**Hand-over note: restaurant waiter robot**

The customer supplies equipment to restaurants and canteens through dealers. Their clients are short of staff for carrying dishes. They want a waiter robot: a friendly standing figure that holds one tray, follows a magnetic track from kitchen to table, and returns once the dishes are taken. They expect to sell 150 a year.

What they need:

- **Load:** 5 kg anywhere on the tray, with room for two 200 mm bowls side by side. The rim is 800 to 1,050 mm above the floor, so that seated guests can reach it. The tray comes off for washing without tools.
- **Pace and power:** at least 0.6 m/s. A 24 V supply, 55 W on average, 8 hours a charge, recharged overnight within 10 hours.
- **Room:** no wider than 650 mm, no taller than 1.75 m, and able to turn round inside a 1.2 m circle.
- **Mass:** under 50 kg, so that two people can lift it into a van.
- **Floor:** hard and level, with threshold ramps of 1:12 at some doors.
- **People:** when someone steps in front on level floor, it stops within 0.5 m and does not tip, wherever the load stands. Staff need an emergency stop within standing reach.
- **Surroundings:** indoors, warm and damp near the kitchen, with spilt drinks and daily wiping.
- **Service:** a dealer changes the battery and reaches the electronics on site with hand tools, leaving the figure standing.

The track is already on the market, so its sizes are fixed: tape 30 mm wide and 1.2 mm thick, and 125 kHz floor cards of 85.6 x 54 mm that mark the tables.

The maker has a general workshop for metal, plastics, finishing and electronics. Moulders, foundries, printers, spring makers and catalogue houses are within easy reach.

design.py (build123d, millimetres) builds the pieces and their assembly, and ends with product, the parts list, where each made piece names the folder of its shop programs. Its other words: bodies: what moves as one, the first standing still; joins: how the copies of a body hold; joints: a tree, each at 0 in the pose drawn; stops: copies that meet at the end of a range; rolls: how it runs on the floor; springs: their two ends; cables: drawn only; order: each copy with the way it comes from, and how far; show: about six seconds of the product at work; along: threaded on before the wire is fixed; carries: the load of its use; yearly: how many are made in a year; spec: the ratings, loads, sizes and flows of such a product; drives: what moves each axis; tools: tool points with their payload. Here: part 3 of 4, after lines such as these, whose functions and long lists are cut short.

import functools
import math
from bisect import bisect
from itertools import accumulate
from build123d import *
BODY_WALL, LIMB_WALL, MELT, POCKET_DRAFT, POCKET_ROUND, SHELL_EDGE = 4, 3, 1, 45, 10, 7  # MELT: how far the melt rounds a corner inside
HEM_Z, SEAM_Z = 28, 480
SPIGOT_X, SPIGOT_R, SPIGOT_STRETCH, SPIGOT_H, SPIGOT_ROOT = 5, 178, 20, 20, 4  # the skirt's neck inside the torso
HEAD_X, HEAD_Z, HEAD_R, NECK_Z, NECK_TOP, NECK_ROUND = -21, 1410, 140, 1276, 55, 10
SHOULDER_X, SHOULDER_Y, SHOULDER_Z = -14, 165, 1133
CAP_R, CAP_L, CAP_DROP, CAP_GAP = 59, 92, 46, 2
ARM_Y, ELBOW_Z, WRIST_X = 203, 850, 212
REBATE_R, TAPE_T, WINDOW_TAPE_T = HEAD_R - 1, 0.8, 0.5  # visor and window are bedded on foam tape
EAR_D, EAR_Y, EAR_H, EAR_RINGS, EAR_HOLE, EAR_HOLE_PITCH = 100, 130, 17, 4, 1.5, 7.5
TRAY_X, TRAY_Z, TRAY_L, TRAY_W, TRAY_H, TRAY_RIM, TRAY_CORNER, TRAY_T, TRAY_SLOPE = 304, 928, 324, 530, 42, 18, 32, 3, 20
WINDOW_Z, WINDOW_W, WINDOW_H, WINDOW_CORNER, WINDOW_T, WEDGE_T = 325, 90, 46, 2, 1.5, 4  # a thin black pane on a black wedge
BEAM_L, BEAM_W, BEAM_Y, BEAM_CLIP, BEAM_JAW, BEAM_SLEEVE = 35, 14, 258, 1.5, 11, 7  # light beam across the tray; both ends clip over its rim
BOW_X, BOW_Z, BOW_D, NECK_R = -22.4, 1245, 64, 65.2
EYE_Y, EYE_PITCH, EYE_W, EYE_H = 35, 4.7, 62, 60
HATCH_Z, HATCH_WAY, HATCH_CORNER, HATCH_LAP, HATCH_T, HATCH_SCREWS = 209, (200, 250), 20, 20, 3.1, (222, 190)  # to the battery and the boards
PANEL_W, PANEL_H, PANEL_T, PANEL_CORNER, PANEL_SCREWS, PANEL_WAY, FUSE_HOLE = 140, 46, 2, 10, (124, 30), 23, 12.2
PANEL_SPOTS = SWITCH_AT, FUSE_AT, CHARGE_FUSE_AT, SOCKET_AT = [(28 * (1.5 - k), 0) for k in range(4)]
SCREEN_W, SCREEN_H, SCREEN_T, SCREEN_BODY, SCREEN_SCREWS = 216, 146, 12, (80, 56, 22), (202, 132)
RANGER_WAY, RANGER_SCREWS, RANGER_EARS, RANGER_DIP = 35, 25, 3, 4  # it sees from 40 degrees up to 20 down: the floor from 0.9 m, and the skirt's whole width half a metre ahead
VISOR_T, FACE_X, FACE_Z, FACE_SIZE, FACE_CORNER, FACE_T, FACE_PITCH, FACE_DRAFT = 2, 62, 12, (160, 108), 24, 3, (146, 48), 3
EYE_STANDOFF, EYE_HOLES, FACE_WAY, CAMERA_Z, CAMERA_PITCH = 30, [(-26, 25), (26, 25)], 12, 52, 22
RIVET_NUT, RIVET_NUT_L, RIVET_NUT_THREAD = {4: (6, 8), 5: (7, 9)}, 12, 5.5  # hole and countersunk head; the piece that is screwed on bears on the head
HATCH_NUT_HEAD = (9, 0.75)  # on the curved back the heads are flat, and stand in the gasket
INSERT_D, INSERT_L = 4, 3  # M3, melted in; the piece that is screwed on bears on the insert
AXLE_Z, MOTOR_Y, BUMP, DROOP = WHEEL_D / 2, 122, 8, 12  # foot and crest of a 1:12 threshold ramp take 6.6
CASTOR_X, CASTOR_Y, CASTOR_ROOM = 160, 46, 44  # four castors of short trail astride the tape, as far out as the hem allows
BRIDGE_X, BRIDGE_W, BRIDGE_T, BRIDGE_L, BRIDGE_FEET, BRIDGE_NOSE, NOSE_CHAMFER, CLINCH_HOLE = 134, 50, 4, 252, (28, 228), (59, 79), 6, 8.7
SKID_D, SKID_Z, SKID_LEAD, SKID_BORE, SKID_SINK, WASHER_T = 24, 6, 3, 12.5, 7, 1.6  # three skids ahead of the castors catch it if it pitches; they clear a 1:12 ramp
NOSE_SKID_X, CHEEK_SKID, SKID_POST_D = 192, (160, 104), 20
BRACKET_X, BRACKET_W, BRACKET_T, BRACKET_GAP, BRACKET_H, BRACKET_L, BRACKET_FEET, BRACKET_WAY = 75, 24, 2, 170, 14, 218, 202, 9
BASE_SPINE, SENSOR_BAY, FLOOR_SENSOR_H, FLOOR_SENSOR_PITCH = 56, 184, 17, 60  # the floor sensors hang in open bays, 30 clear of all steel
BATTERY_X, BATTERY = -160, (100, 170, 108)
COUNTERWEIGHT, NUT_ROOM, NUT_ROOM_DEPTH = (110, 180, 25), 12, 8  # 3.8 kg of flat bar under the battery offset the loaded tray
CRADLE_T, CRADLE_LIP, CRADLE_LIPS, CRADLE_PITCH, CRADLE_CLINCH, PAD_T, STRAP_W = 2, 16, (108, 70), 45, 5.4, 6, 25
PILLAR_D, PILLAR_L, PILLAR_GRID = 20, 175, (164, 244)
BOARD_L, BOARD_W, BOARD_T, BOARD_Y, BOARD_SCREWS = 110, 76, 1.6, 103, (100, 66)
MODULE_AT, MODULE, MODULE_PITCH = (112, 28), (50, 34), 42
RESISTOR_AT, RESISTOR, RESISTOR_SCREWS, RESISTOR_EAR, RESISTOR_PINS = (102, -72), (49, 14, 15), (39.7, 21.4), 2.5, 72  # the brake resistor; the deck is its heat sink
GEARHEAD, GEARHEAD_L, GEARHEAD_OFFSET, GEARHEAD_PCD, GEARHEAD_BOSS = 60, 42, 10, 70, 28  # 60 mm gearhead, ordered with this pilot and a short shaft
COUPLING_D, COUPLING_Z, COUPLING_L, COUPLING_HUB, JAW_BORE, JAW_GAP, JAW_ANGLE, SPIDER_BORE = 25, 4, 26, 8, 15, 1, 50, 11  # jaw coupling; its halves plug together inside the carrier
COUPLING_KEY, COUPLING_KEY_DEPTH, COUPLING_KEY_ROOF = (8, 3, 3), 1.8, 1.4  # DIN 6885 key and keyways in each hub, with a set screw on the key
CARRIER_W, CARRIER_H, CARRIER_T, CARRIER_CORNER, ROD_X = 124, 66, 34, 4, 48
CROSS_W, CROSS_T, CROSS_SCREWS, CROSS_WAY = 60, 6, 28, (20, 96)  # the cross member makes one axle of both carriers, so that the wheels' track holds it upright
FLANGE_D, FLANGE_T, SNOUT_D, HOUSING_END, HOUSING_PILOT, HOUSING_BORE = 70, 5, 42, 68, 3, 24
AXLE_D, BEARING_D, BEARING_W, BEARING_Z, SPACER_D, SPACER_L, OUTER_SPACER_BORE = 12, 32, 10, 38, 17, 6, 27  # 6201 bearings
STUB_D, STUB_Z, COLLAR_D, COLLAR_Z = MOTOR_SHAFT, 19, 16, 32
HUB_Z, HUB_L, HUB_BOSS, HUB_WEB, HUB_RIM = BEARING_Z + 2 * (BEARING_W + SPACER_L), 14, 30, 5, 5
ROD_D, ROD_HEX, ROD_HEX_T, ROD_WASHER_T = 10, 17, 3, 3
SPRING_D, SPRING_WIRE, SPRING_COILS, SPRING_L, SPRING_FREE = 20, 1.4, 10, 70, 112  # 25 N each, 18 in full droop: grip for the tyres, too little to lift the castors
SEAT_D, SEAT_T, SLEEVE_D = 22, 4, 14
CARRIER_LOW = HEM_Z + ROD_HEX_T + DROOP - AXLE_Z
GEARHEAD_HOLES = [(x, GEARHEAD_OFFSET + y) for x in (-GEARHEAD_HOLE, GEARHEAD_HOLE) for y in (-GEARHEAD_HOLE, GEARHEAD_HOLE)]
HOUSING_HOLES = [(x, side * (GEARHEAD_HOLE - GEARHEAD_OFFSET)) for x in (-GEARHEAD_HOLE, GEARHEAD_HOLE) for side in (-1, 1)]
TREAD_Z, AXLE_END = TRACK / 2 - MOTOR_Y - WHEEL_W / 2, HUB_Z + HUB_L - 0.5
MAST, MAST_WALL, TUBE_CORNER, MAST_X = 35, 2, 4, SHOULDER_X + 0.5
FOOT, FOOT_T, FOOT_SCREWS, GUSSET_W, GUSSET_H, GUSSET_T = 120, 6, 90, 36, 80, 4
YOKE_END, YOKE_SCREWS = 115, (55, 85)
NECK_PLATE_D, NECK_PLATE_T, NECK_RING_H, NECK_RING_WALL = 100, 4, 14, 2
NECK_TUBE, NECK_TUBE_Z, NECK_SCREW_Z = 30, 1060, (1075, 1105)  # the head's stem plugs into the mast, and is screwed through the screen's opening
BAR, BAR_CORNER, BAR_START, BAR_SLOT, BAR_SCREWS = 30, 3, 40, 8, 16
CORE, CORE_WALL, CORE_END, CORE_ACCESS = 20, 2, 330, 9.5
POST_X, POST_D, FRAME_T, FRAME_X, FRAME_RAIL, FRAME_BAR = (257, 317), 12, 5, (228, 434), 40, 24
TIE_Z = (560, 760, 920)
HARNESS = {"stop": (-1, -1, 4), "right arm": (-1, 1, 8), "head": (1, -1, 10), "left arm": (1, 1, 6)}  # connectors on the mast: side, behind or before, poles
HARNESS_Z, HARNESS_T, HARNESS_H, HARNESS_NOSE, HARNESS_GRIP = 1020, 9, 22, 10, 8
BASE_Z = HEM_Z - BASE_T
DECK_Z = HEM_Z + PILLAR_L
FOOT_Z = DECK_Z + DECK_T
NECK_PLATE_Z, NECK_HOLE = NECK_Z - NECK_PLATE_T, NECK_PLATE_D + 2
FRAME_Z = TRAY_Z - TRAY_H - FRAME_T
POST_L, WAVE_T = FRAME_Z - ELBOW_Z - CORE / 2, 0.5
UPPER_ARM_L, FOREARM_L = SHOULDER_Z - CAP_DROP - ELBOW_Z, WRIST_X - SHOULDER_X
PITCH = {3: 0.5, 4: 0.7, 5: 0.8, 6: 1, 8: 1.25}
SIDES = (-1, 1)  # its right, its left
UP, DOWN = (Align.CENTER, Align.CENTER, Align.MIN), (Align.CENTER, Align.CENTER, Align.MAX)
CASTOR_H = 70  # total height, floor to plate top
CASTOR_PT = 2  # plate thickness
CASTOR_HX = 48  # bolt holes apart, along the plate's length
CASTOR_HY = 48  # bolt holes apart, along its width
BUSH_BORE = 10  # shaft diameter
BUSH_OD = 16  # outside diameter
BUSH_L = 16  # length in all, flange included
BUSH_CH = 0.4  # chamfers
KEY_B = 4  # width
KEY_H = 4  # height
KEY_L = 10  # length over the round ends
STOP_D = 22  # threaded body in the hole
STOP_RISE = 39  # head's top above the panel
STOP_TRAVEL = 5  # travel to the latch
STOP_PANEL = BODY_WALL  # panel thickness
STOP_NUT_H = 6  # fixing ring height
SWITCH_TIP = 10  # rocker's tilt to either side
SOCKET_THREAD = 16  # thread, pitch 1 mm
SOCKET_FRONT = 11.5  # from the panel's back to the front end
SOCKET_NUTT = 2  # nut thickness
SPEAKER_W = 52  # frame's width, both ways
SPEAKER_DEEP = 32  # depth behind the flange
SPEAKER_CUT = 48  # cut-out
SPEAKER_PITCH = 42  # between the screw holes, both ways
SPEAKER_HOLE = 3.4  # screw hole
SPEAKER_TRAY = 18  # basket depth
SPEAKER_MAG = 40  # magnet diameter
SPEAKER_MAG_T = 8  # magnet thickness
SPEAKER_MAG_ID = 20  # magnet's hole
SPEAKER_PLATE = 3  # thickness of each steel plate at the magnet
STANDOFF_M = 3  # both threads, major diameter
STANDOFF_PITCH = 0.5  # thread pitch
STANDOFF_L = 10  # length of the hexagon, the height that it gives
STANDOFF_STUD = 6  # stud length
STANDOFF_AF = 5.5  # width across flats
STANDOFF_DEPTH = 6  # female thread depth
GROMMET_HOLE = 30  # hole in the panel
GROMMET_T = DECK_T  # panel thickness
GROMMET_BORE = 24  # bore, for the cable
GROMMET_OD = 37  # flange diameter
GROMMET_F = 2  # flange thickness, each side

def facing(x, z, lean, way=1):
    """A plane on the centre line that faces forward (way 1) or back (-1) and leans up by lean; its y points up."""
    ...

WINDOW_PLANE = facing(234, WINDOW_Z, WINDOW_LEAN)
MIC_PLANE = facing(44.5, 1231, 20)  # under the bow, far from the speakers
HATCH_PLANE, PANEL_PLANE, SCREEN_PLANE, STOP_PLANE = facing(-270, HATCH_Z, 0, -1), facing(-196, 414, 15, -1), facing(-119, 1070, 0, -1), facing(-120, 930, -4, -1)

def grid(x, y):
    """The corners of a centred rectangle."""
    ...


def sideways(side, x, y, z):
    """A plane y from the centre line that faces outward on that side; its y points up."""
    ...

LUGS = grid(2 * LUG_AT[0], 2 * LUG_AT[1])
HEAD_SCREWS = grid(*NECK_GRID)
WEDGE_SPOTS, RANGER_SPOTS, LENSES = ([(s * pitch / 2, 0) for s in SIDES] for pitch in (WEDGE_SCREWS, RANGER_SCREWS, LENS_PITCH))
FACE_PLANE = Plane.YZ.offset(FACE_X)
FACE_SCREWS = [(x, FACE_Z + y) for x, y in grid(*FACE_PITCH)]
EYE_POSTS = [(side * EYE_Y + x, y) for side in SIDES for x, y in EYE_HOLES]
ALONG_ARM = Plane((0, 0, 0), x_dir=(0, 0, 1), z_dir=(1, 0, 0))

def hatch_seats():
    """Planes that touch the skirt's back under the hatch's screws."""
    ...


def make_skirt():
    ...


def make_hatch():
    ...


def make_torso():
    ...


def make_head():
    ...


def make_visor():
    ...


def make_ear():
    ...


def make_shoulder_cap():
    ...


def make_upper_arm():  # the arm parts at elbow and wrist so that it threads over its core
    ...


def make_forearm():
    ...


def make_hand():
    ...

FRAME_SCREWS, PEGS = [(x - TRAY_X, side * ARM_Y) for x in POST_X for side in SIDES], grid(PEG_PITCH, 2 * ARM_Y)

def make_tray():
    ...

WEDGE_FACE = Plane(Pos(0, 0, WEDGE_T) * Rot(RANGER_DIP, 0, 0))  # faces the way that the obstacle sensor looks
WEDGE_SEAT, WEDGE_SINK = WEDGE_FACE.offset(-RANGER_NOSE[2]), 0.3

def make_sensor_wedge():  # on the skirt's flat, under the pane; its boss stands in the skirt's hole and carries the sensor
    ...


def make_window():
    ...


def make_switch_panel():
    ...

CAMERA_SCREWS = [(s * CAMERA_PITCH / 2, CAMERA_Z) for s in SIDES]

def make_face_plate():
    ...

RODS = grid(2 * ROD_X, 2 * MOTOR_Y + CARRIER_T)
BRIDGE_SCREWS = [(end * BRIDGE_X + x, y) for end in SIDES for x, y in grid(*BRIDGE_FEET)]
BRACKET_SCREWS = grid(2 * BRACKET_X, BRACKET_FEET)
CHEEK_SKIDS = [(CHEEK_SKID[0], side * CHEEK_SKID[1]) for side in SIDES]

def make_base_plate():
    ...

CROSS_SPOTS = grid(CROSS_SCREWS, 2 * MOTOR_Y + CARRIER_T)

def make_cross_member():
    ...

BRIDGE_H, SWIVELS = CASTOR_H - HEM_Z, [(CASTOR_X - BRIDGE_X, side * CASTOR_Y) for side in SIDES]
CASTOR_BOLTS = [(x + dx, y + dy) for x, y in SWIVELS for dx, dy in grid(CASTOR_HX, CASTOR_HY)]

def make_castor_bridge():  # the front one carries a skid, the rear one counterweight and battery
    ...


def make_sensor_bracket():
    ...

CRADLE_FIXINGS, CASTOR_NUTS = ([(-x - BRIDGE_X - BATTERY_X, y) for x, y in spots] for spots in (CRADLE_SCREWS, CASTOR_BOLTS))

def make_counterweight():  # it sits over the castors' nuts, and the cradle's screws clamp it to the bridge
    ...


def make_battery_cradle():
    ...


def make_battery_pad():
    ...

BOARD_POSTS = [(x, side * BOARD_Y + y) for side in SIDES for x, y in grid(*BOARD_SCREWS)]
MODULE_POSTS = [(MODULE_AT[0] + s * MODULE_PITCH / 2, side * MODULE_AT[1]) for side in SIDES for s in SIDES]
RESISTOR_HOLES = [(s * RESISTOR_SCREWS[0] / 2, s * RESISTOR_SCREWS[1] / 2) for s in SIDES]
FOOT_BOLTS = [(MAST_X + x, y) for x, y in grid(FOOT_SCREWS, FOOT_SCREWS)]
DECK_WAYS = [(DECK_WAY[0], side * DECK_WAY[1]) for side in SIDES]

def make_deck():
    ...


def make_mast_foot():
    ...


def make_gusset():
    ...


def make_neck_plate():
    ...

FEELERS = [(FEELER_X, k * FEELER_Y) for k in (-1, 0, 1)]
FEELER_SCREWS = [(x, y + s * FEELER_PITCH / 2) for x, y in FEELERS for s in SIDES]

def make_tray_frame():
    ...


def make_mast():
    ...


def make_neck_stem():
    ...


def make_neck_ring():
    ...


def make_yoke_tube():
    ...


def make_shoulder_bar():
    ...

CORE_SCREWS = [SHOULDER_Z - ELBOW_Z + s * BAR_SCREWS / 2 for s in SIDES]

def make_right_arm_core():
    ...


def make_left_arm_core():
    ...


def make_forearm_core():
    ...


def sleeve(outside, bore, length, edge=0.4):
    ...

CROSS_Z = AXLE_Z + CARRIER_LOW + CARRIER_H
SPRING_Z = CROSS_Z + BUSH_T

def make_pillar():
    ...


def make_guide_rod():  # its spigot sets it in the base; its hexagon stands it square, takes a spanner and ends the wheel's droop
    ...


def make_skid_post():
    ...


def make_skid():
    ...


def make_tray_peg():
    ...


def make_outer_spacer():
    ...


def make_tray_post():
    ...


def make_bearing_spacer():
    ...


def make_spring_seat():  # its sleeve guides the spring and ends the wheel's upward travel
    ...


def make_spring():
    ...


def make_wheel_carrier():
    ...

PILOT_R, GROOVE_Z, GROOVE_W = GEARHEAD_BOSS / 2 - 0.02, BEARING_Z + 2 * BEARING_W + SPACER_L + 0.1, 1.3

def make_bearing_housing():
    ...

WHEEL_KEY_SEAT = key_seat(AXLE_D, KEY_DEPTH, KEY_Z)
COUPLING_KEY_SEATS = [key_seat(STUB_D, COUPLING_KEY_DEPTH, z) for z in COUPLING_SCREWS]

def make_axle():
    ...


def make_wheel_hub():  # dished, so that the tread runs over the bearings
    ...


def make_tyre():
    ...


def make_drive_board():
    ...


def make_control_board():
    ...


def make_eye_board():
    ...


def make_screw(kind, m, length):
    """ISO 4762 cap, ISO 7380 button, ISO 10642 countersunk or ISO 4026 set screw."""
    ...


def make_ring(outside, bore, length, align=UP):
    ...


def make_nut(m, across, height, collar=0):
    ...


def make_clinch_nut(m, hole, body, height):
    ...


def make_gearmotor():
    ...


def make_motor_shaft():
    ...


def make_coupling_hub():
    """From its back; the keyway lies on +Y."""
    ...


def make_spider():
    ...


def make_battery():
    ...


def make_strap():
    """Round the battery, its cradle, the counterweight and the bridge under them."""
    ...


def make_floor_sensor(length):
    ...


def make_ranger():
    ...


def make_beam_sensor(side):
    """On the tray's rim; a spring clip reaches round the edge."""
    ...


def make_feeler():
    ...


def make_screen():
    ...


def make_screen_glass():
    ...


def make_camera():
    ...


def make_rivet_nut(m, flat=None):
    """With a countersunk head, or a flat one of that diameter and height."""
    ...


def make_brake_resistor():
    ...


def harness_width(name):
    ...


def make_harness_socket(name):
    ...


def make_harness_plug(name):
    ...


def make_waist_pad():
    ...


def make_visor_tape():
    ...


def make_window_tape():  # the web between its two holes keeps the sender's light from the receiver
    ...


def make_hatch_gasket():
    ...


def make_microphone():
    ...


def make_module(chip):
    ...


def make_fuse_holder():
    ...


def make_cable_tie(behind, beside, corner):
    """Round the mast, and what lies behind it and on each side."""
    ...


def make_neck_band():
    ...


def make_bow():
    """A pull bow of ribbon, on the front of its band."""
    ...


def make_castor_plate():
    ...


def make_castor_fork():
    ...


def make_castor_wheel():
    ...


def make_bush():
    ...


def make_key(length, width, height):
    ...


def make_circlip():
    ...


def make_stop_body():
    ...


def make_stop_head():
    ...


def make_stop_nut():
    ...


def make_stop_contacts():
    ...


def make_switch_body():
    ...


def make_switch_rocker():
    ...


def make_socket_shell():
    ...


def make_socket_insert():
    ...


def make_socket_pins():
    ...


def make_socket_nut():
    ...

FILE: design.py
def make_speaker_frame():
    a, b = SPEAKER_CUT / 2 - 1.5, min(SPEAKER_MAG / 2 + 3, SPEAKER_CUT / 2 - 2)
    with BuildPart() as frame:
        with BuildSketch(Plane.XZ):  # 0.8 mm sheet, pressed to a bowl
            with BuildLine():
                Polyline((0, -SPEAKER_TRAY), (b, -SPEAKER_TRAY), (a + 0.9, 0), (a + 0.9, 0.8), (a, 0.8), (b - 0.9, -SPEAKER_TRAY + 0.8), (0, -SPEAKER_TRAY + 0.8), close=True)
            make_face()
        revolve(axis=Axis.Z)
        with PolarLocations((a + b) / 2, 4):
            with Locations((0, 0, -SPEAKER_TRAY * 0.48)):
                Box(12, SPEAKER_CUT * 0.42, SPEAKER_TRAY * 0.5, mode=Mode.SUBTRACT)  # windows behind the cone
        with BuildSketch():
            with BuildSketch(mode=Mode.PRIVATE) as rounds:
                Circle(SPEAKER_W / 2)
                with GridLocations(SPEAKER_PITCH, SPEAKER_PITCH, 2, 2):
                    Circle(SPEAKER_HOLE)
            make_hull(rounds.sketch.edges())
            Circle(a, mode=Mode.SUBTRACT)
            with GridLocations(SPEAKER_PITCH, SPEAKER_PITCH, 2, 2):
                Circle(SPEAKER_HOLE / 2, mode=Mode.SUBTRACT)
        extrude(amount=0.8)
        with Locations((0, 0, -SPEAKER_TRAY), (0, 0, -SPEAKER_TRAY - SPEAKER_PLATE - SPEAKER_MAG_T)):
            Cylinder(SPEAKER_MAG / 2 - 1, SPEAKER_PLATE, align=DOWN)
        with Locations((0, 0, -SPEAKER_TRAY)):
            Cylinder(SPEAKER_MAG_ID / 2 - 2, SPEAKER_DEEP - SPEAKER_TRAY, align=DOWN)  # the pole
    return frame.part


def make_speaker_magnet():
    with BuildPart() as magnet:
        with Locations((0, 0, -SPEAKER_TRAY - SPEAKER_PLATE)):
            Cylinder(SPEAKER_MAG / 2, SPEAKER_MAG_T, align=DOWN)
            Cylinder(SPEAKER_MAG_ID / 2, SPEAKER_MAG_T, align=DOWN, mode=Mode.SUBTRACT)
        chamfer(magnet.edges().filter_by(GeomType.CIRCLE), 0.5)
    return magnet.part


def make_speaker_cone():
    a, c, low, roll = SPEAKER_CUT / 2 - 1.5, SPEAKER_MAG_ID / 2 - 1.4, -SPEAKER_TRAY + 2.5, 0.08 * SPEAKER_W
    with BuildPart() as cone:
        with BuildSketch(Plane.XZ):  # edge, half-round roll, cone and dust cap: one curve drawn twice, 0.4 mm apart
            with BuildLine():
                for z in (0.8, 1.2):
                    Line((a + 1.5, z), (a - 0.5, z))
                    ThreePointArc((a - 0.5, z), (a - 0.5 - roll / 2, z + 0.35 * roll), (a - 0.5 - roll, z))
                    Line((a - 0.5 - roll, z), (c, low + z))
                    ThreePointArc((c, low + z), (c / 2, low + z + 0.26 * c), (0, low + z + 0.35 * c))
                Line((a + 1.5, 0.8), (a + 1.5, 1.2))
                Line((0, low + 0.35 * c + 0.8), (0, low + 0.35 * c + 1.2))
            make_face()
        revolve(axis=Axis.Z)
        with BuildSketch(Plane.XY.offset(0.8)):  # the card ring that holds the edge down
            Circle(SPEAKER_W / 2 - 0.5)
            Circle(a + 0.5, mode=Mode.SUBTRACT)
            with GridLocations(SPEAKER_PITCH, SPEAKER_PITCH, 2, 2):
                Circle(SPEAKER_HOLE, mode=Mode.SUBTRACT)
        extrude(amount=1.2)
    return cone.part


def make_speaker_terminals():
    inner = SPEAKER_MAG / 2 - 0.9
    long = min(SPEAKER_CUT / 2 - 0.8, SPEAKER_MAG / 2 + 8) - inner  # so that the tags pass the cut-out
    with BuildPart() as terminals:
        with Locations((0, -inner, -SPEAKER_TRAY)):
            Box(10, 2.8, 1, align=(Align.CENTER, Align.MAX, Align.MAX))  # fibre board under the bowl's floor
        with Locations((-3, -inner, -SPEAKER_TRAY - 1), (3, -inner, -SPEAKER_TRAY - 1)):
            Box(2.4, long, 0.5, align=(Align.CENTER, Align.MAX, Align.MAX))
    return terminals.part


def make_standoff(length):
    with BuildPart() as standoff:
        Cylinder(0.59 * STANDOFF_AF, length, align=UP)
        chamfer(standoff.edges().filter_by(GeomType.CIRCLE), 0.08 * STANDOFF_AF)  # turned ends, which cut the hexagon's corners
        with BuildSketch():
            RegularPolygon(STANDOFF_AF / 2, 6, major_radius=False, rotation=30)
        extrude(amount=length, mode=Mode.INTERSECT)
        with Locations((0, 0, length)):
            Cylinder(STANDOFF_M / 2, STANDOFF_DEPTH, align=DOWN, mode=Mode.SUBTRACT)  # female thread, at its major diameter
        Cylinder(STANDOFF_M / 2 - 0.65 * STANDOFF_PITCH, 1.5 * STANDOFF_PITCH, align=DOWN)  # undercut
        with Locations((0, 0, -1.5 * STANDOFF_PITCH)):
            Cylinder(STANDOFF_M / 2, STANDOFF_STUD - 1.5 * STANDOFF_PITCH, align=DOWN)  # stud
        chamfer(standoff.edges().group_by(Axis.Z)[0], 0.6 * STANDOFF_PITCH)
    return standoff.part


def make_grommet():
    with BuildPart() as grommet:
        Cylinder(GROMMET_OD / 2, GROMMET_F, align=UP)
        fillet(grommet.edges(), 0.4 * GROMMET_F)
        with Locations((0, 0, -GROMMET_T)):
            Cone(GROMMET_HOLE / 2 - 1, GROMMET_HOLE / 2 + 1, GROMMET_F, align=DOWN)  # the lip that is pushed through
        with Locations((0, 0, -GROMMET_T / 2)):
            Cylinder(GROMMET_HOLE / 2, GROMMET_T)  # the groove that the panel sits in
        Hole(GROMMET_BORE / 2)
        fillet(grommet.edges().filter_by(GeomType.CIRCLE).filter_by(lambda e: abs(e.radius - GROMMET_BORE / 2) < 0.01), 0.2 * GROMMET_F)
    return grommet.part


# ---- Places
DRIVE = [sideways(side, 0, MOTOR_Y, AXLE_Z).location for side in SIDES]
BRIDGES = [Rot(0, 0, turn) * Pos(BRIDGE_X, 0, HEM_Z) for turn in (0, 180)]  # front, rear
CASTORS = [Pos(end * CASTOR_X, end * side * CASTOR_Y, CASTOR_H) for end in (1, -1) for side in SIDES]
BRACKETS = [Pos(end * BRACKET_X, 0, HEM_Z) for end in (1, -1)]
REAR_CROWN = Pos(BATTERY_X, 0, CASTOR_H + BRIDGE_T)
CRADLE = REAR_CROWN * Pos(0, 0, COUNTERWEIGHT[2])
HEAD = Pos(HEAD_X, 0, HEAD_Z)
FACE = HEAD * FACE_PLANE.location
EARS = [HEAD * sideways(side, 0, EAR_Y, 0).location for side in SIDES]
ELBOWS = [Pos(SHOULDER_X, side * ARM_Y, ELBOW_Z) for side in SIDES]
TRAY = Pos(TRAY_X, 0, TRAY_Z)
PANEL, SCREEN, STOP, WINDOW = (p.location for p in (PANEL_PLANE, SCREEN_PLANE, STOP_PLANE, WINDOW_PLANE))
SWITCH, FUSES, SOCKET = PANEL * Pos(*SWITCH_AT, PANEL_T), [PANEL * Pos(*spot, PANEL_T) for spot in (FUSE_AT, CHARGE_FUSE_AT)], PANEL * Pos(*SOCKET_AT)
BOARD_Z, HATCH_FACE = FOOT_Z + STANDOFF_L, TAPE_T + HATCH_T + 0.1  # the formed wall is thickest at the edge
FLIP, TO_TOP = Rot(180, 0, 0), Rot(-90, 0, 0)
PANE, RANGER = WINDOW * WEDGE_FACE.location, WINDOW * WEDGE_SEAT.location
SKIDS = [(NOSE_SKID_X, 0), *CHEEK_SKIDS]
BRAKE = Pos(*RESISTOR_AT, FOOT_Z)
WAIST_PADS = [Pos(SPIGOT_X, 0, SEAM_Z + SPIGOT_H - SHELL_EDGE) * Rot(0, 0, 90 * k) * Pos(SPIGOT_R + k % 2 * SPIGOT_STRETCH - 0.5, 0) for k in range(4)]


def harness_spot(name):
    """The middle of a connector in plan; one lies at each end of the mast's flanks."""
    side, end, _ = HARNESS[name]
    return MAST_X + end * (MAST - harness_width(name)) / 2, side * (MAST + HARNESS_T) / 2


def harness_place(name, z=0):
    return Pos(*harness_spot(name), HARNESS_Z + z) * Rot(0, 0, 90 - 90 * HARNESS[name][0])


def backward(side, y):
    """At the shoulders' height, Z outward on that side and X to the rear."""
    return Plane((0, side * y, SHOULDER_Z), x_dir=(-1, 0, 0), z_dir=(0, side, 0)).location


def at(place, spots, z=0, turn=Location()):
    return [place * Pos(x, y, z) * turn for x, y in spots]


if __name__ == "__main__":
    floor = Location()
    cap4x12, cap4x50, cap5x16, cap6x16, cap8x25 = (make_screw("ISO4762", *size) for size in ((4, 12), (4, 50), (5, 16), (6, 16), (8, 25)))
    button3x6, button3x8, button3x16, button4x8, button4x16, button4x25, button5x10, button5x16, button6x12, button6x16, button6x20 = (
        make_screw("ISO7380", m, length) for m, lengths in ((3, (6, 8, 16)), (4, (8, 16, 25)), (5, (10, 16)), (6, (12, 16, 20))) for length in lengths)
    sunk3x8, sunk4x35, sunk5x40, set4x6 = (make_screw("ISO10642", 3, 8), make_screw("ISO10642", 4, 35), make_screw("ISO10642", 5, 40), make_screw("ISO4026", 4, 6))
    washer6, washer8 = make_ring(12, 6.4, WASHER_T), make_ring(16, 8.4, WASHER_T)
    insert3, rivet_nut4, rivet_nut5 = make_ring(INSERT_D, 3, INSERT_L, DOWN), make_rivet_nut(4), make_rivet_nut(5)
    clinch_nut4, clinch_nut6 = make_clinch_nut(4, CRADLE_CLINCH, 7.9, 2), make_clinch_nut(6, CLINCH_HOLE, 11, 4)
    lock_nut8, fuse_holder, fuse_nut = make_nut(8, 13, 6.8, 2.4), make_fuse_holder(), make_nut(12, 15, 3)

    bridge, bracket, pillar, rod, spring, seat, grommet, gusset, yoke = (make_castor_bridge(), make_sensor_bracket(), make_pillar(), make_guide_rod(), make_spring(),
                                                                         make_spring_seat(), make_grommet(), make_gusset(), make_yoke_tube())
    castor_plate, castor_fork, castor_wheel = make_castor_plate(), make_castor_fork(), make_castor_wheel()
    carrier, bush, housing, axle, spacer, circlip, key, hub, tyre = (make_wheel_carrier(), make_bush(), make_bearing_housing(), make_axle(), make_bearing_spacer(),
                                                                     make_circlip(), make_key(KEY_L, KEY_B, KEY_H), make_wheel_hub(), make_tyre())
    motor, motor_shaft, wheel_washer = make_gearmotor(), make_motor_shaft(), make_ring(20, 5.3, 1.2)
    coupling_hub, spider, coupling_key = make_coupling_hub(), make_spider(), make_key(*COUPLING_KEY)
    outer_ring, inner_ring = make_ring(BEARING_D, 18.6, BEARING_W), make_ring(18.4, AXLE_D, BEARING_W)
    bearing_seats = [d * Pos(0, 0, BEARING_Z + k * (BEARING_W + SPACER_L)) for d in DRIVE for k in (0, 1)]
    plain_bush, outer_spacer, skid, rod_washer = sleeve(BUSH_OD, BUSH_BORE, BUSH_L, BUSH_CH), make_outer_spacer(), make_skid(), make_ring(17, 6.4, ROD_WASHER_T)
    standoff, long_standoff, tie = make_standoff(STANDOFF_L), make_standoff(EYE_STANDOFF), make_cable_tie(12, 0, TUBE_CORNER)
    bar, forearm_core, cap, upper_arm, forearm, hand = make_shoulder_bar(), make_forearm_core(), make_shoulder_cap(), make_upper_arm(), make_forearm(), make_hand()
    post, peg, feeler, ear, eye_board = make_tray_post(), make_tray_peg(), make_feeler(), make_ear(), make_eye_board()
    speaker = [make_speaker_frame(), make_speaker_magnet(), make_speaker_cone(), make_speaker_terminals()]
    wave4, nut3, hatch_nut, waist_pad = make_ring(9, 4.3, WAVE_T), make_nut(3, 5.5, 2.4), make_rivet_nut(4, HATCH_NUT_HEAD), make_waist_pad()
    assembly = Compound(children=[
        floor * make_skirt(),  # Skirt-1
        Pos(0, 0, BASE_Z) * make_base_plate(),  # Base plate-1
        *[b * bridge for b in BRIDGES],  # Castor bridge
        *[p * clinch_nut6 for b in BRIDGES for p in at(b, CASTOR_BOLTS, BRIDGE_H + BRIDGE_T)],  # Castor nut
        *[c * castor_plate for c in CASTORS],  # Castor plate
        *[c * castor_fork for c in CASTORS],  # Castor fork
        *[c * castor_wheel for c in CASTORS],  # Castor wheel
        *[p * button6x12 for c in CASTORS for p in at(c, grid(CASTOR_HX, CASTOR_HY), -CASTOR_PT, FLIP)],  # Castor screw
        *[p * button6x12 for p in at(floor, BRIDGE_SCREWS, HEM_Z + BRIDGE_T)],  # Bridge screw
        Pos(NOSE_SKID_X, 0, BASE_Z) * make_skid_post(),  # Skid post-1
        Pos(NOSE_SKID_X, 0, CASTOR_H + BRIDGE_T) * button6x16,  # Skid post screw-1
        *[p * skid for p in at(floor, SKIDS, BASE_Z, FLIP)],  # Skid
        *[p * washer6 for p in at(floor, SKIDS, SKID_Z + SKID_SINK, FLIP)],  # Skid washer
        *[p * button6x16 for p in at(floor, SKIDS, SKID_Z + SKID_SINK - WASHER_T, FLIP)],  # Skid screw
        *[b * bracket for b in BRACKETS],  # Sensor bracket
        BRACKETS[0] * Pos(0, 0, BRACKET_H) * make_floor_sensor(120),  # Tape sensor-1
        BRACKETS[1] * Pos(0, 0, BRACKET_H) * make_floor_sensor(90),  # Card reader-1
        *[p * button3x6 for b in BRACKETS for p in at(b, [(0, s * FLOOR_SENSOR_PITCH / 2) for s in SIDES], BRACKET_H + BRACKET_T)],  # Sensor screw
        *[p * button4x8 for p in at(floor, BRACKET_SCREWS, HEM_Z + BRACKET_T)],  # Bracket screw
        *[p * rod for p in at(floor, RODS, HEM_Z)],  # Guide rod
        *[p * rod_washer for p in at(floor, RODS, BASE_Z, FLIP)],  # Rod washer
        *[p * button6x16 for p in at(floor, RODS, BASE_Z - ROD_WASHER_T, FLIP)],  # Rod screw
        *[p * spring for p in at(floor, RODS, SPRING_Z)],  # Wheel spring
        *[p * seat for p in at(floor, RODS, SPRING_Z + SPRING_L + SEAT_T, FLIP)],  # Spring seat
        *[p * button6x16 for p in at(floor, RODS, SPRING_Z + SPRING_L + SEAT_T)],  # Seat screw
        *[d * carrier for d in DRIVE],  # Wheel carrier
        *[d * Pos(s * ROD_X, CARRIER_LOW + CARRIER_H, CARRIER_T / 2) * TO_TOP * bush for d in DRIVE for s in SIDES],  # Upper bush
        *[d * Pos(s * ROD_X, CARRIER_LOW, CARRIER_T / 2) * TO_TOP * plain_bush for d in DRIVE for s in SIDES],  # Lower bush
        Pos(0, 0, CROSS_Z) * make_cross_member(),  # Cross member-1
        *[p * cap6x16 for p in at(floor, CROSS_SPOTS, CROSS_Z + CROSS_T)],  # Cross member screw
        *[d * motor for d in DRIVE],  # Gearmotor
        *[d * motor_shaft for d in DRIVE],  # Gearmotor shaft
        *[p * cap4x50 for d in DRIVE for p in at(d, GEARHEAD_HOLES, -GEARHEAD_L, FLIP)],  # Motor screw
        *[d * end * coupling_hub for d in DRIVE for end in (Pos(0, 0, COUPLING_Z), Pos(0, 0, COUPLING_Z + COUPLING_L) * Rot(0, 180, 0))],  # Coupling hub
        *[d * Pos(0, 0, COUPLING_Z + COUPLING_HUB + JAW_GAP) * spider for d in DRIVE],  # Coupling spider
        *[d * key_way.location * coupling_key for d in DRIVE for key_way in COUPLING_KEY_SEATS],  # Coupling key
        *[d * key_way.offset(COUPLING_KEY[2] + 6).location * set4x6 for d in DRIVE for key_way in COUPLING_KEY_SEATS],  # Coupling screw
        *[d * housing for d in DRIVE],  # Bearing housing
        *[p * cap4x12 for d in DRIVE for p in at(d, HOUSING_HOLES, CARRIER_T + FLANGE_T)],  # Housing screw
        *[p * outer_ring for p in bearing_seats],  # Bearing outer ring
        *[p * inner_ring for p in bearing_seats],  # Bearing inner ring
        *[p * Pos(0, 0, BEARING_W) * spacer for p in bearing_seats],  # Bearing spacer
        *[d * Pos(0, 0, BEARING_Z + BEARING_W) * outer_spacer for d in DRIVE],  # Outer spacer
        *[d * Pos(0, 0, GROOVE_Z + 0.05) * circlip for d in DRIVE],  # Circlip
        *[d * axle for d in DRIVE],  # Axle
        *[d * WHEEL_KEY_SEAT.location * key for d in DRIVE],  # Key
        *[d * hub for d in DRIVE],  # Wheel hub
        *[d * Pos(0, 0, TREAD_Z) * tyre for d in DRIVE],  # Tyre
        *[d * Pos(0, 0, HUB_Z + HUB_L) * wheel_washer for d in DRIVE],  # Wheel washer
        *[d * Pos(0, 0, HUB_Z + HUB_L + 1.2) * button5x10 for d in DRIVE],  # Wheel screw with thread lock
        REAR_CROWN * make_counterweight(),  # Counterweight-1
        CRADLE * make_battery_cradle(),  # Battery cradle-1
        *[p * clinch_nut4 for p in at(CRADLE, CRADLE_FIXINGS, CRADLE_T)],  # Cradle nut
        *[p * sunk4x35 for p in at(REAR_CROWN, CRADLE_FIXINGS, 0.1 - BRIDGE_T, FLIP)],  # Cradle screw
        CRADLE * Pos(0, 0, CRADLE_T) * make_battery_pad(),  # Battery pad-1
        CRADLE * Pos(0, 0, CRADLE_T + PAD_T) * make_battery(),  # Battery-1
        CRADLE * make_strap(),  # Battery strap-1
        *[p * pillar for p in at(floor, grid(*PILLAR_GRID), HEM_Z)],  # Pillar
        *[p * button6x20 for p in at(floor, grid(*PILLAR_GRID), BASE_Z, FLIP)],  # Pillar screw
        Pos(0, 0, DECK_Z) * make_deck(),  # Deck-1
        *[p * button6x16 for p in at(floor, grid(*PILLAR_GRID), FOOT_Z)],  # Deck screw
        *[p * grommet for p in at(floor, DECK_WAYS, FOOT_Z)],  # Grommet
        *[p * standoff for p in at(floor, BOARD_POSTS + MODULE_POSTS, FOOT_Z)],  # Board standoff
        Pos(0, -BOARD_Y, BOARD_Z) * make_drive_board(),  # Drive board-1
        Pos(0, BOARD_Y, BOARD_Z) * make_control_board(),  # Control board-1
        Pos(MODULE_AT[0], -MODULE_AT[1], BOARD_Z) * make_module((14, 10, 8)),  # Amplifier-1
        Pos(*MODULE_AT, BOARD_Z) * make_module((24, 14, 3)),  # Remote receiver-1
        *[p * button3x6 for p in at(floor, BOARD_POSTS + MODULE_POSTS, BOARD_Z + BOARD_T)],  # Board screw
        BRAKE * make_brake_resistor(),  # Brake resistor-1
        *[p * button3x8 for p in at(BRAKE, RESISTOR_HOLES, RESISTOR_EAR)],  # Resistor screw
        Pos(MAST_X, 0, FOOT_Z) * make_mast_foot(),  # Mast foot-1
        Pos(MAST_X, 0, FOOT_Z + FOOT_T) * make_mast(),  # Mast-1
        *[Pos(MAST_X, 0, FOOT_Z + FOOT_T) * Rot(0, 0, 90 * k) * Pos(MAST / 2, GUSSET_T / 2) * Rot(90, 0, 0) * gusset for k in range(4)],  # Gusset
        *[Pos(MAST_X, 0, 0) * backward(side, MAST / 2) * yoke for side in SIDES],  # Yoke tube
        Pos(HEAD_X, 0, NECK_PLATE_Z) * make_neck_plate(),  # Neck plate-1
        Pos(HEAD_X, 0, NECK_PLATE_Z - NECK_RING_H) * make_neck_ring(),  # Neck ring-1
        Pos(SHOULDER_X, 0, NECK_TUBE_Z) * make_neck_stem(),  # Neck stem-1
        *[facing(SHOULDER_X - NECK_TUBE / 2, z, 0, -1).location * rivet_nut5 for z in NECK_SCREW_Z],  # Stem nut
        *[facing(MAST_X - MAST / 2, z, 0, -1).location * button5x16 for z in NECK_SCREW_Z],  # Stem screw
        *[p * cap8x25 for p in at(floor, FOOT_BOLTS, FOOT_Z + FOOT_T)],  # Foot screw
        *[p * washer8 for p in at(floor, FOOT_BOLTS, DECK_Z, FLIP)],  # Foot washer
        *[p * lock_nut8 for p in at(floor, FOOT_BOLTS, DECK_Z - WASHER_T, FLIP)],  # Foot nut
        *[Pos(MAST_X, 0, z) * tie for z in TIE_Z],  # Cable tie
        harness_place("stop") * make_harness_socket("stop"),  # Stop socket-1
        harness_place("stop", HARNESS_H) * make_harness_plug("stop"),  # Stop plug-1
        harness_place("right arm") * make_harness_socket("right arm"),  # Right arm socket-1
        harness_place("right arm", HARNESS_H) * make_harness_plug("right arm"),  # Right arm plug-1
        harness_place("left arm") * make_harness_socket("left arm"),  # Left arm socket-1
        harness_place("left arm", HARNESS_H) * make_harness_plug("left arm"),  # Left arm plug-1
        harness_place("head") * make_harness_socket("head"),  # Head socket-1
        harness_place("head", HARNESS_H) * make_harness_plug("head"),  # Head plug-1
        Pos(MAST_X, 0, HARNESS_Z + 4) * make_cable_tie(0, HARNESS_T, 1),  # Socket tie-1
        *[p * rivet_nut4 for p in at(floor, LUGS, HEM_Z, FLIP)],  # Skirt nut
        *[p * button4x25 for p in at(floor, LUGS, BASE_Z, FLIP)],  # Skirt screw
        *[p * waist_pad for p in WAIST_PADS],  # Waist pad
        WINDOW * make_sensor_wedge(),  # Sensor wedge-1
        *[p * insert3 for p in at(WINDOW, WEDGE_SPOTS) + at(RANGER, RANGER_SPOTS, 0, FLIP)],  # Wedge insert
        *[p * sunk3x8 for p in at(WINDOW, WEDGE_SPOTS, WEDGE_T - WEDGE_SINK - 0.1)],  # Wedge screw
        RANGER * make_ranger(),  # Obstacle sensor-1
        *[p * button3x6 for p in at(RANGER, RANGER_SPOTS, -RANGER_EARS, FLIP)],  # Obstacle sensor screw
        PANE * make_window_tape(),  # Window tape-1
        PANE * Pos(0, 0, WINDOW_TAPE_T) * make_window(),  # Front window-1
        *[p.location * hatch_nut for p in hatch_seats()],  # Hatch nut
        floor * make_hatch_gasket(),  # Hatch gasket-1
        floor * make_hatch(),  # Hatch-1
        *[p.offset(HATCH_FACE).location * wave4 for p in hatch_seats()],  # Hatch spring washer
        *[p.offset(HATCH_FACE + WAVE_T).location * button4x16 for p in hatch_seats()],  # Hatch screw
        *[p * rivet_nut4 for p in at(PANEL, grid(*PANEL_SCREWS))],  # Panel nut
        PANEL * make_switch_panel(),  # Switch panel-1
        *[p * button4x16 for p in at(PANEL, grid(*PANEL_SCREWS), PANEL_T)],  # Panel screw
        SWITCH * make_switch_body(),  # Main switch-1
        SWITCH * make_switch_rocker(),  # Main switch rocker-1
        *[f * fuse_holder for f in FUSES],  # Fuse holder
        *[f * Pos(0, 0, -PANEL_T - 3) * fuse_nut for f in FUSES],  # Fuse holder nut
        SOCKET * make_socket_shell(),  # Charge socket-1
        SOCKET * make_socket_insert(),  # Charge socket insert-1
        SOCKET * make_socket_pins(),  # Charge socket pins-1
        SOCKET * make_socket_nut(),  # Charge socket nut-1
        STOP * make_stop_body(),  # Stop button-1
        STOP * make_stop_head(),  # Stop button head-1
        STOP * make_stop_nut(),  # Stop button nut-1
        STOP * make_stop_contacts(),  # Stop button contacts-1
        *[p * rivet_nut4 for p in at(SCREEN, grid(*SCREEN_SCREWS))],  # Screen nut
        SCREEN * make_screen(),  # Touch screen-1
        SCREEN * make_screen_glass(),  # Touch screen glass-1
        *[p * button4x25 for p in at(SCREEN, grid(*SCREEN_SCREWS), SCREEN_T)],  # Screen screw
        *[Pos(SHOULDER_X, 0, 0) * backward(side, BAR_START) * bar for side in SIDES],  # Shoulder bar
        *[Pos(MAST_X - MAST / 2, side * y, SHOULDER_Z) * Rot(0, -90, 0) * cap6x16 for side in SIDES for y in YOKE_SCREWS],  # Shoulder screw
        ELBOWS[0] * make_right_arm_core(),  # Right arm core-1
        ELBOWS[1] * make_left_arm_core(),  # Left arm core-1
        *[e * ALONG_ARM.location * forearm_core for e in ELBOWS],  # Forearm core
        *[sideways(side, SHOULDER_X, ARM_Y - CORE / 2 + CORE_WALL, ELBOW_Z + z).location * cap5x16 for side in SIDES for z in CORE_SCREWS],  # Core screw
        *[sideways(side, SHOULDER_X, SHOULDER_Y + CAP_GAP, SHOULDER_Z).location * cap for side in SIDES],  # Shoulder cap
        *[e * upper_arm for e in ELBOWS],  # Upper arm
        *[e * forearm for e in ELBOWS],  # Forearm
        *[e * Pos(FOREARM_L, 0, 0) * hand for e in ELBOWS],  # Hand
        *[p * rivet_nut5 for p in at(Pos(TRAY_X, 0), FRAME_SCREWS, ELBOW_Z + CORE / 2)],  # Core nut
        *[p * post for p in at(Pos(TRAY_X, 0), FRAME_SCREWS, FRAME_Z - POST_L)],  # Tray post
        Pos(TRAY_X, 0, FRAME_Z) * make_tray_frame(),  # Tray frame-1
        *[p * sunk5x40 for p in at(Pos(TRAY_X, 0), FRAME_SCREWS, FRAME_Z + FRAME_T - 0.1)],  # Frame screw
        *[p * feeler for p in at(floor, FEELERS, FRAME_Z)],  # Tray obstacle sensor
        *[p * button3x16 for p in at(floor, FEELER_SCREWS, FRAME_Z - 12, FLIP)],  # Tray sensor screw
        TRAY * make_tray(),  # Tray-1
        *[p * peg for p in at(TRAY, PEGS, -TRAY_H, FLIP)],  # Tray peg
        TRAY * Pos(0, -BEAM_Y) * make_beam_sensor(-1),  # Beam sender-1
        TRAY * Pos(0, BEAM_Y) * make_beam_sensor(1),  # Beam receiver-1
        HEAD * make_head(),  # Head-1
        *[p * rivet_nut5 for p in at(Pos(HEAD_X, 0), HEAD_SCREWS, NECK_Z, FLIP)],  # Head nut
        *[p * button5x16 for p in at(Pos(HEAD_X, 0), HEAD_SCREWS, NECK_PLATE_Z, FLIP)],  # Head screw
        *[p * insert3 for p in at(FACE, FACE_SCREWS) + [q for e in EARS for q in at(e, grid(SPEAKER_PITCH, SPEAKER_PITCH))]],  # Head insert
        FACE * make_face_plate(),  # Face plate-1
        *[p * button3x6 for p in at(FACE, FACE_SCREWS, FACE_T)],  # Face screw
        *[p * long_standoff for p in at(FACE, EYE_POSTS, FACE_T)],  # Eye standoff
        *[p * nut3 for p in at(FACE, EYE_POSTS, 0, FLIP)],  # Eye standoff nut
        *[FACE * Pos(side * EYE_Y, 0, FACE_T + EYE_STANDOFF) * eye_board for side in SIDES],  # Eye board
        *[p * button3x6 for p in at(FACE, EYE_POSTS, FACE_T + EYE_STANDOFF + BOARD_T)],  # Eye screw
        FACE * Pos(0, CAMERA_Z, FACE_T) * make_camera(),  # Camera-1
        *[p * button3x8 for p in at(FACE, CAMERA_SCREWS, 0, FLIP)],  # Camera screw
        HEAD * make_visor_tape(),  # Visor tape-1
        HEAD * make_visor(),  # Visor-1
        *[e * speaker[0] for e in EARS],  # Speaker
        *[e * speaker[1] for e in EARS],  # Speaker magnet
        *[e * speaker[2] for e in EARS],  # Speaker cone
        *[e * speaker[3] for e in EARS],  # Speaker terminals
        *[p * button3x6 for e in EARS for p in at(e, grid(SPEAKER_PITCH, SPEAKER_PITCH), 0.8)],  # Speaker screw
        MIC_PLANE.location * make_microphone(),  # Microphone-1
        *[e * ear for e in EARS],  # Ear
        Pos(BOW_X, 0, BOW_Z) * make_neck_band(),  # Neck band-1
        Pos(BOW_X, 0, BOW_Z) * make_bow(),  # Bow-1
        floor * make_torso(),  # Torso-1
    ])


# ---- The product
def copies(name, *numbers):
    return [f"{name}-{k}" for k in numbers]


def some(name, count, unit=0):
    """The copies of one of several like units."""
    return copies(name, *range(unit * count + 1, (unit + 1) * count + 1))


def made(name, material, finish, **more):
    return {name: {"folder": name.lower().replace(" ", "_"), "material": material, "finish": finish, **more}}


def bought(name, what, material, finish, grams, **more):
    return {name: {"bought": what, "material": material, "finish": finish, "grams": grams, **more}}


def threads(m, spots, start, end, male=False, pitch=None):
    return [{"male": male, "d": m, "pitch": pitch or PITCH[m], "from": [x, y, start], "to": [x, y, end]} for x, y in spots]


RED, WHITE, STEEL, ALU, POWDER, BLACK = "#c8201a paint", "#f3eee2 paint", "mild steel S235", "aluminium 6061-T6", "dark grey paint", "black plastic"
CASTOR = "swivel castor, top plate 60 x 60, 50 x 20 rubber, offset 16, 40 kg"
GEARMOTOR = "DC gear motor 60 mm, 24 V 25 W, spur gearbox 30:1, 107 rpm, 2 N m, keyed shaft, Hall encoder, suppressed"
COUPLING = "jaw coupling 25 x 26, steel hubs with bore 10 and keyway, spider 98 Shore A, 9 N m"
STOP_BUTTON = "emergency stop button 22 mm, 40 mm head, twist release, 2 NC, set for a 4 mm panel"
ROCKER = "round rocker switch, hole 20, on-off, 10 A 250 V"
GX16 = "GX aviation connector, 16 mm panel socket, 3 pins, 125 V, 7 A"
SPEAKER = "full-range loudspeaker 52 x 52 x 32, 4 ohm, 5 W"
PANEL_PC = "8 inch touch screen computer 24 V 8 W, with Wi-Fi and speech"
FUSE_HOLDER = "panel fuse holder 5 x 20, hole 12, with fuse T 6.3 A"
STANDARD = {"ISO4762 M4x12": ["Housing screw"], "ISO4762 M4x50": ["Motor screw"], "ISO4762 M5x16": ["Core screw"], "ISO4762 M6x16": ["Shoulder screw", "Cross member screw"], "ISO4762 M8x25": ["Foot screw"],
            "ISO7380 M3x6": ["Sensor screw", "Board screw", "Obstacle sensor screw", "Face screw", "Eye screw", "Speaker screw"], "ISO7380 M3x8": ["Camera screw", "Resistor screw"],
            "ISO7380 M3x16": ["Tray sensor screw"], "ISO7380 M4x8": ["Bracket screw"], "ISO7380 M4x16": ["Hatch screw", "Panel screw"], "ISO7380 M4x25": ["Skirt screw", "Screen screw"],
            "ISO7380 M5x10": ["Wheel screw with thread lock"], "ISO7380 M5x16": ["Head screw", "Stem screw"], "DIN137 M4": ["Hatch spring washer"], "ISO7089 M6": ["Skid washer"], "ISO7089 M8": ["Foot washer"],
            "ISO7380 M6x12": ["Castor screw", "Bridge screw"], "ISO7380 M6x16": ["Rod screw", "Seat screw", "Deck screw", "Skid screw", "Skid post screw"], "ISO7380 M6x20": ["Pillar screw"],
            "ISO10642 M3x8": ["Wedge screw"], "ISO10642 M4x35": ["Cradle screw"], "ISO10642 M5x40": ["Frame screw"], "ISO4026 M4x6": ["Coupling screw"], "ISO4032 M3": ["Eye standoff nut"],
            "INSERT M3x3": ["Head insert", "Wedge insert"], "CLINCH M4": ["Cradle nut"], "CLINCH M6": ["Castor nut"], "ISO7040 M8": ["Foot nut"], "BEARING 6201": ["Bearing outer ring", "Bearing inner ring"]}

PIECES = {name: entry for one in [
    made("Skirt", "PA6", RED), made("Torso", "PA6", WHITE), made("Head", "PA6", WHITE, inside="black paint"), made("Shoulder cap", "PA6", RED), made("Upper arm", "PA6", WHITE),
    made("Forearm", "PA6", RED), made("Hand", "PA6", WHITE), made("Ear", "PA12", RED), made("Tray", "ABS", "#efe0ae plastic"),
    made("Tray peg", "ABS", "#efe0ae plastic"), made("Sensor wedge", "PA12", BLACK), made("Skid", "PA6", BLACK),
    made("Visor", "acrylic", "#16141a clear"), made("Front window", "acrylic", "#111111 plastic"),  # a smoked grade, and a black one that passes infrared
    made("Face plate", "ABS", BLACK), made("Hatch", "ABS", RED), made("Switch panel", "aluminium 5052-H32", RED),
    made("Base plate", STEEL, POWDER), made("Castor bridge", STEEL, POWDER), made("Battery cradle", STEEL, POWDER), made("Counterweight", STEEL, POWDER), made("Cross member", STEEL, "zinc steel"),
    *(made(name, "aluminium 5052-H32", "aluminium") for name in ("Deck", "Sensor bracket", "Tray frame")), made("Battery pad", "rubber EPDM", "black rubber"),
    *(made(name, STEEL, POWDER) for name in ("Mast foot", "Mast", "Gusset", "Yoke tube", "Right arm core", "Left arm core", "Forearm core")),
    *(made(name, STEEL, WHITE) for name in ("Neck plate", "Neck ring", "Neck stem")),
    *(made(name, ALU, "aluminium") for name in ("Shoulder bar", "Pillar", "Skid post", "Tray post", "Wheel carrier", "Bearing housing", "Outer spacer", "Wheel hub", "Spring seat")),
    made("Guide rod", "stainless steel 303", "steel"), made("Axle", "steel C45", "steel"), made("Bearing spacer", "free-cutting steel 11SMnPb30", "steel"),
    made("Wheel spring", "spring steel", "steel"), made("Tyre", "rubber NR", "black rubber"),
    made("Drive board", "FR4", "green"), made("Control board", "FR4", "green"), made("Eye board", "FR4", "black"),
    *({name: {"bought": what}} for what, names in STANDARD.items() for name in names),
    bought("Castor plate", CASTOR, "zinc steel", "zinc steel", 86), bought("Castor fork", CASTOR, "zinc steel", "zinc steel", 93), bought("Castor wheel", CASTOR, "rubber", "grey", 33),
    bought("Gearmotor", GEARMOTOR, "steel and aluminium", "grey paint", 1150), bought("Gearmotor shaft", GEARMOTOR, "steel C45", "steel", 15),
    bought("Coupling hub", COUPLING, "zinc steel", "zinc steel", 31,
           threads=[{"male": False, "d": 4, "pitch": 0.7, "from": [0, COUPLING_D / 2, COUPLING_HUB / 2], "to": [0, STUB_D / 2 + COUPLING_KEY_ROOF, COUPLING_HUB / 2]}]),
    bought("Coupling spider", COUPLING, "polyurethane", "red plastic", 2), bought("Coupling key", "parallel key DIN6885 A 3 x 3 x 8, steel C45", "steel C45", "bright steel", 0.5),
    bought("Upper bush", "flanged sintered bush 10 x 16 x 16, flange 22 x 3", "sintered bronze", "bronze", 16.5),
    bought("Lower bush", "sintered bronze bush 10 x 16 x 16", "sintered bronze", "bronze", 12.9),
    bought("Rod washer", "thick washer DIN7349 M6, 17 x 3, zinc steel", "zinc steel", "zinc steel", 4.6),
    bought("Circlip", "bore circlip DIN 472 32 x 1.2, groove 33.7 x 1.3", "spring steel", "blackened spring steel", 2.3),
    bought("Key", "parallel key DIN6885 A 4 x 4 x 10, steel C45", "steel C45", "bright steel", 1.2),
    bought("Wheel washer", "large or penny washer M5, 20 x 1.2, zinc steel", "zinc steel", "zinc steel", 2.8),
    *(bought(f"{name} nut", f"blind rivet nut M{m}, {head} head, sheet {grip}, steel", "zinc steel", "zinc steel", grams, threads=threads(m, [(0, 0)], RIVET_NUT_THREAD - RIVET_NUT_L, -RIVET_NUT_L))
      for m, head, grip, grams, names in ((4, "countersunk", "3-5.5", 1.4, ("Skirt", "Panel", "Screen")), (4, "flat", "3-5.5", 1.6, ("Hatch",)), (5, "countersunk", "1.5-3.5", 1.8, ("Core", "Stem", "Head")))
      for name in names),
    *(bought(f"{name.capitalize()} {half}", f"latching wire-to-wire connector, keyed, {poles} poles at 3 mm, 5 A", "pa6", BLACK, poles * 0.3) for name, (_, _, poles) in HARNESS.items() for half in ("socket", "plug")),
    bought("Brake resistor", "wirewound resistor in an aluminium case, 12 ohm 50 W", "aluminium", "brass", 30),
    bought("Waist pad", "self-adhesive foam pad 30 x 8, 15 thick", "foam", "black rubber", 0.5, flexible=True),
    *(bought(f"{name} tape", f"black double-sided foam tape {t} mm, cut to the {name.lower()}", "foam", "black rubber", grams, flexible=True)
      for name, t, grams in (("Visor", TAPE_T, 7), ("Window", WINDOW_TAPE_T, 1.5))),
    bought("Battery", "lithium-ion battery pack 24 V 20 Ah, with protection board and thermistor, XT60 for the load and XT30 to charge", "cells in shrink sleeve", "blue plastic", 3300),
    bought("Battery strap", "hook and loop strap 25 x 600", "webbing", "black fabric", 15, flexible=True),
    bought("Hatch gasket", "self-adhesive foam sheet 0.8 mm, cut to the hatch", "foam", "black rubber", 3, flexible=True),
    bought("Grommet", "rubber grommet for a 30 mm hole, 30 x 24, 6 mm panel", "rubber", "black rubber", 5, flexible=True),
    *(bought(name, "cable tie 4.8 x 250", "pa6", BLACK, 1, flexible=True) for name in ("Cable tie", "Socket tie")),
    *(bought(name, f"male-female hexagon standoff M3 x {length} + 6, 5.5 across flats, brass", "brass", "brass", grams,
             threads=threads(3, [(0, 0)], -0.75, -STANDOFF_STUD, True) + threads(3, [(0, 0)], length, length - STANDOFF_DEPTH))
      for name, length, grams in (("Board standoff", STANDOFF_L, 2.2), ("Eye standoff", EYE_STANDOFF, 6.7))),
    *(bought(name, what, "abs", BLACK, grams, threads=threads(3, [(0, s * FLOOR_SENSOR_PITCH / 2) for s in SIDES], 0, -8))
      for name, what, grams in (("Tape sensor", "magnetic tape guide sensor, 12 points, analogue output, 5 V 0.3 W", 105), ("Card reader", "RFID floor card reader 125 kHz, Wiegand 26, 5 V 0.5 W", 70))),
    bought("Obstacle sensor", "infrared time-of-flight sensor, 8 x 8 zones over 60 x 60 degrees, to 3 m, serial, 5 V 0.4 W", "abs", BLACK, 6),
    bought("Tray obstacle sensor", "infrared proximity sensor 0.8 m, open collector, 5 V 0.1 W", "abs", BLACK, 9),
    *(bought(f"Beam {part}", f"light beam sensor on a spring clip, {part}, 5 V 0.1 W", "abs", BLACK, 11) for part in ("sender", "receiver")),
    bought("Amplifier", "class D stereo amplifier module 5 V, 2 x 3 W", "FR4", "blue plastic", 14), bought("Remote receiver", "2.4 GHz remote receiver module, 4 keys, 5 V 0.1 W", "FR4", "blue plastic", 10),
    bought("Touch screen", PANEL_PC, "abs", BLACK, 620), bought("Touch screen glass", PANEL_PC, "glass", "#1a2438 plastic", 60),
    bought("Camera", "USB camera module 5 V 0.7 W", "abs", BLACK, 14, threads=threads(3, [(s * CAMERA_PITCH / 2, 0) for s in SIDES], 0, 7)),
    bought("Microphone", "electret microphone capsule 9.7 x 6.7, pads, -44 dB", "aluminium", "aluminium", 0.8),
    bought("Speaker", SPEAKER, "zinc steel", "zinc steel", 67), bought("Speaker magnet", SPEAKER, "hard ferrite", "black ferrite", 37),
    bought("Speaker cone", SPEAKER, "paper", "black paper", 1.4, flexible=True), bought("Speaker terminals", SPEAKER, "tinned brass on fibre board", "tin", 0.4),
    bought("Stop button", STOP_BUTTON, "pa6", BLACK, 14, threads=threads(STOP_D, [(0, 0)], -13, -0.5, True, 1.5)), bought("Stop button head", STOP_BUTTON, "pa6", "red plastic", 14),
    bought("Stop button nut", STOP_BUTTON, "pa6", "grey plastic", 4, threads=threads(STOP_D, [(0, 0)], -STOP_PANEL - STOP_NUT_H, -STOP_PANEL, False, 1.5)),
    bought("Stop button contacts", STOP_BUTTON, "pa6", "grey plastic", 28),
    bought("Main switch", ROCKER, "pa6", BLACK, 4.1), bought("Main switch rocker", ROCKER, "pc", BLACK, 1.6),
    bought("Fuse holder", FUSE_HOLDER, "pa6", BLACK, 6, threads=threads(12, [(0, 0)], 0, -12, True, 1)), bought("Fuse holder nut", FUSE_HOLDER, "pa6", BLACK, 0.5, threads=threads(12, [(0, 0)], 0, 3, False, 1)),
    bought("Charge socket", GX16, "zinc alloy, nickel plated", "nickel", 9.6, threads=threads(SOCKET_THREAD, [(0, 0)], 0, SOCKET_FRONT, True, 1)),
    bought("Charge socket insert", GX16, "phenolic", BLACK, 1.2), bought("Charge socket pins", GX16, "brass, silver plated", "brass", 1.4),
    bought("Charge socket nut", GX16, "brass, nickel plated", "nickel", 1.4, threads=threads(SOCKET_THREAD, [(0, 0)], PANEL_T, PANEL_T + SOCKET_NUTT, False, 1)),
    bought("Bow", "pull bow of ribbon, 64 across, with a sticky pad", "ribbon", "#c23a44 fabric", 3, flexible=True),
    bought("Neck band", "ribbon band 3.5 x 500", "webbing", "#a8281e fabric", 1, flexible=True),
] for name, entry in one.items()}

HANDS, ENDS, CORNERS = ("right", "left"), ("front", "rear"), ("front right", "front left", "rear left", "rear right")
UPWARD, DOWNWARD, AHEAD, ASTERN = [0, 0, 1], [0, 0, -1], [1, 0, 0], [-1, 0, 0]


def on_side(name, unit):
    return copies(name, unit + 1, unit + 3)


def point(place, *local):
    return list((place * Pos(*local)).position)


def way_of(plane, sign=1):
    return list(plane.z_dir * sign)


BODIES = {"frame": [], "cross member": ["Cross member-1", *some("Cross member screw", 4)], "stop head": ["Stop button head-1"], "rocker": ["Main switch rocker-1"]}
JOINTS = [{"name": "stop", "type": "slide", "on": "frame", "moves": "stop head", "at": point(STOP, 0, 0, STOP_RISE), "axis": way_of(STOP_PLANE, -1), "range": [0, STOP_TRAVEL],
           "holds_by": ["Stop button head-1", "Stop button-1"]},
          {"name": "switch", "type": "hinge", "on": "frame", "moves": "rocker", "at": point(SWITCH, 0, 0, 0), "axis": list(-PANEL_PLANE.x_dir), "range": [0, 2 * SWITCH_TIP],
           "holds_by": ["Main switch rocker-1", "Main switch-1"]},
          {"name": "suspension", "type": "slide", "on": "frame", "moves": "cross member", "at": [0, 0, AXLE_Z], "axis": UPWARD, "range": [-DROOP, BUMP], "holds_by": "load"}]  # the floor sets its height against the springs
STOPS = [{"joint": "suspension", "at": -DROOP, "between": ["Lower bush-2", "Guide rod-3"]}, {"joint": "suspension", "at": BUMP, "between": ["Upper bush-2", "Spring seat-3"]}]
SPRINGS = [{"copy": f"Wheel spring-{k + 1}", "from": ["cross member", [*spot, SPRING_Z]], "to": ["frame", [*spot, SPRING_Z + SPRING_L]]} for k, spot in enumerate(RODS)]
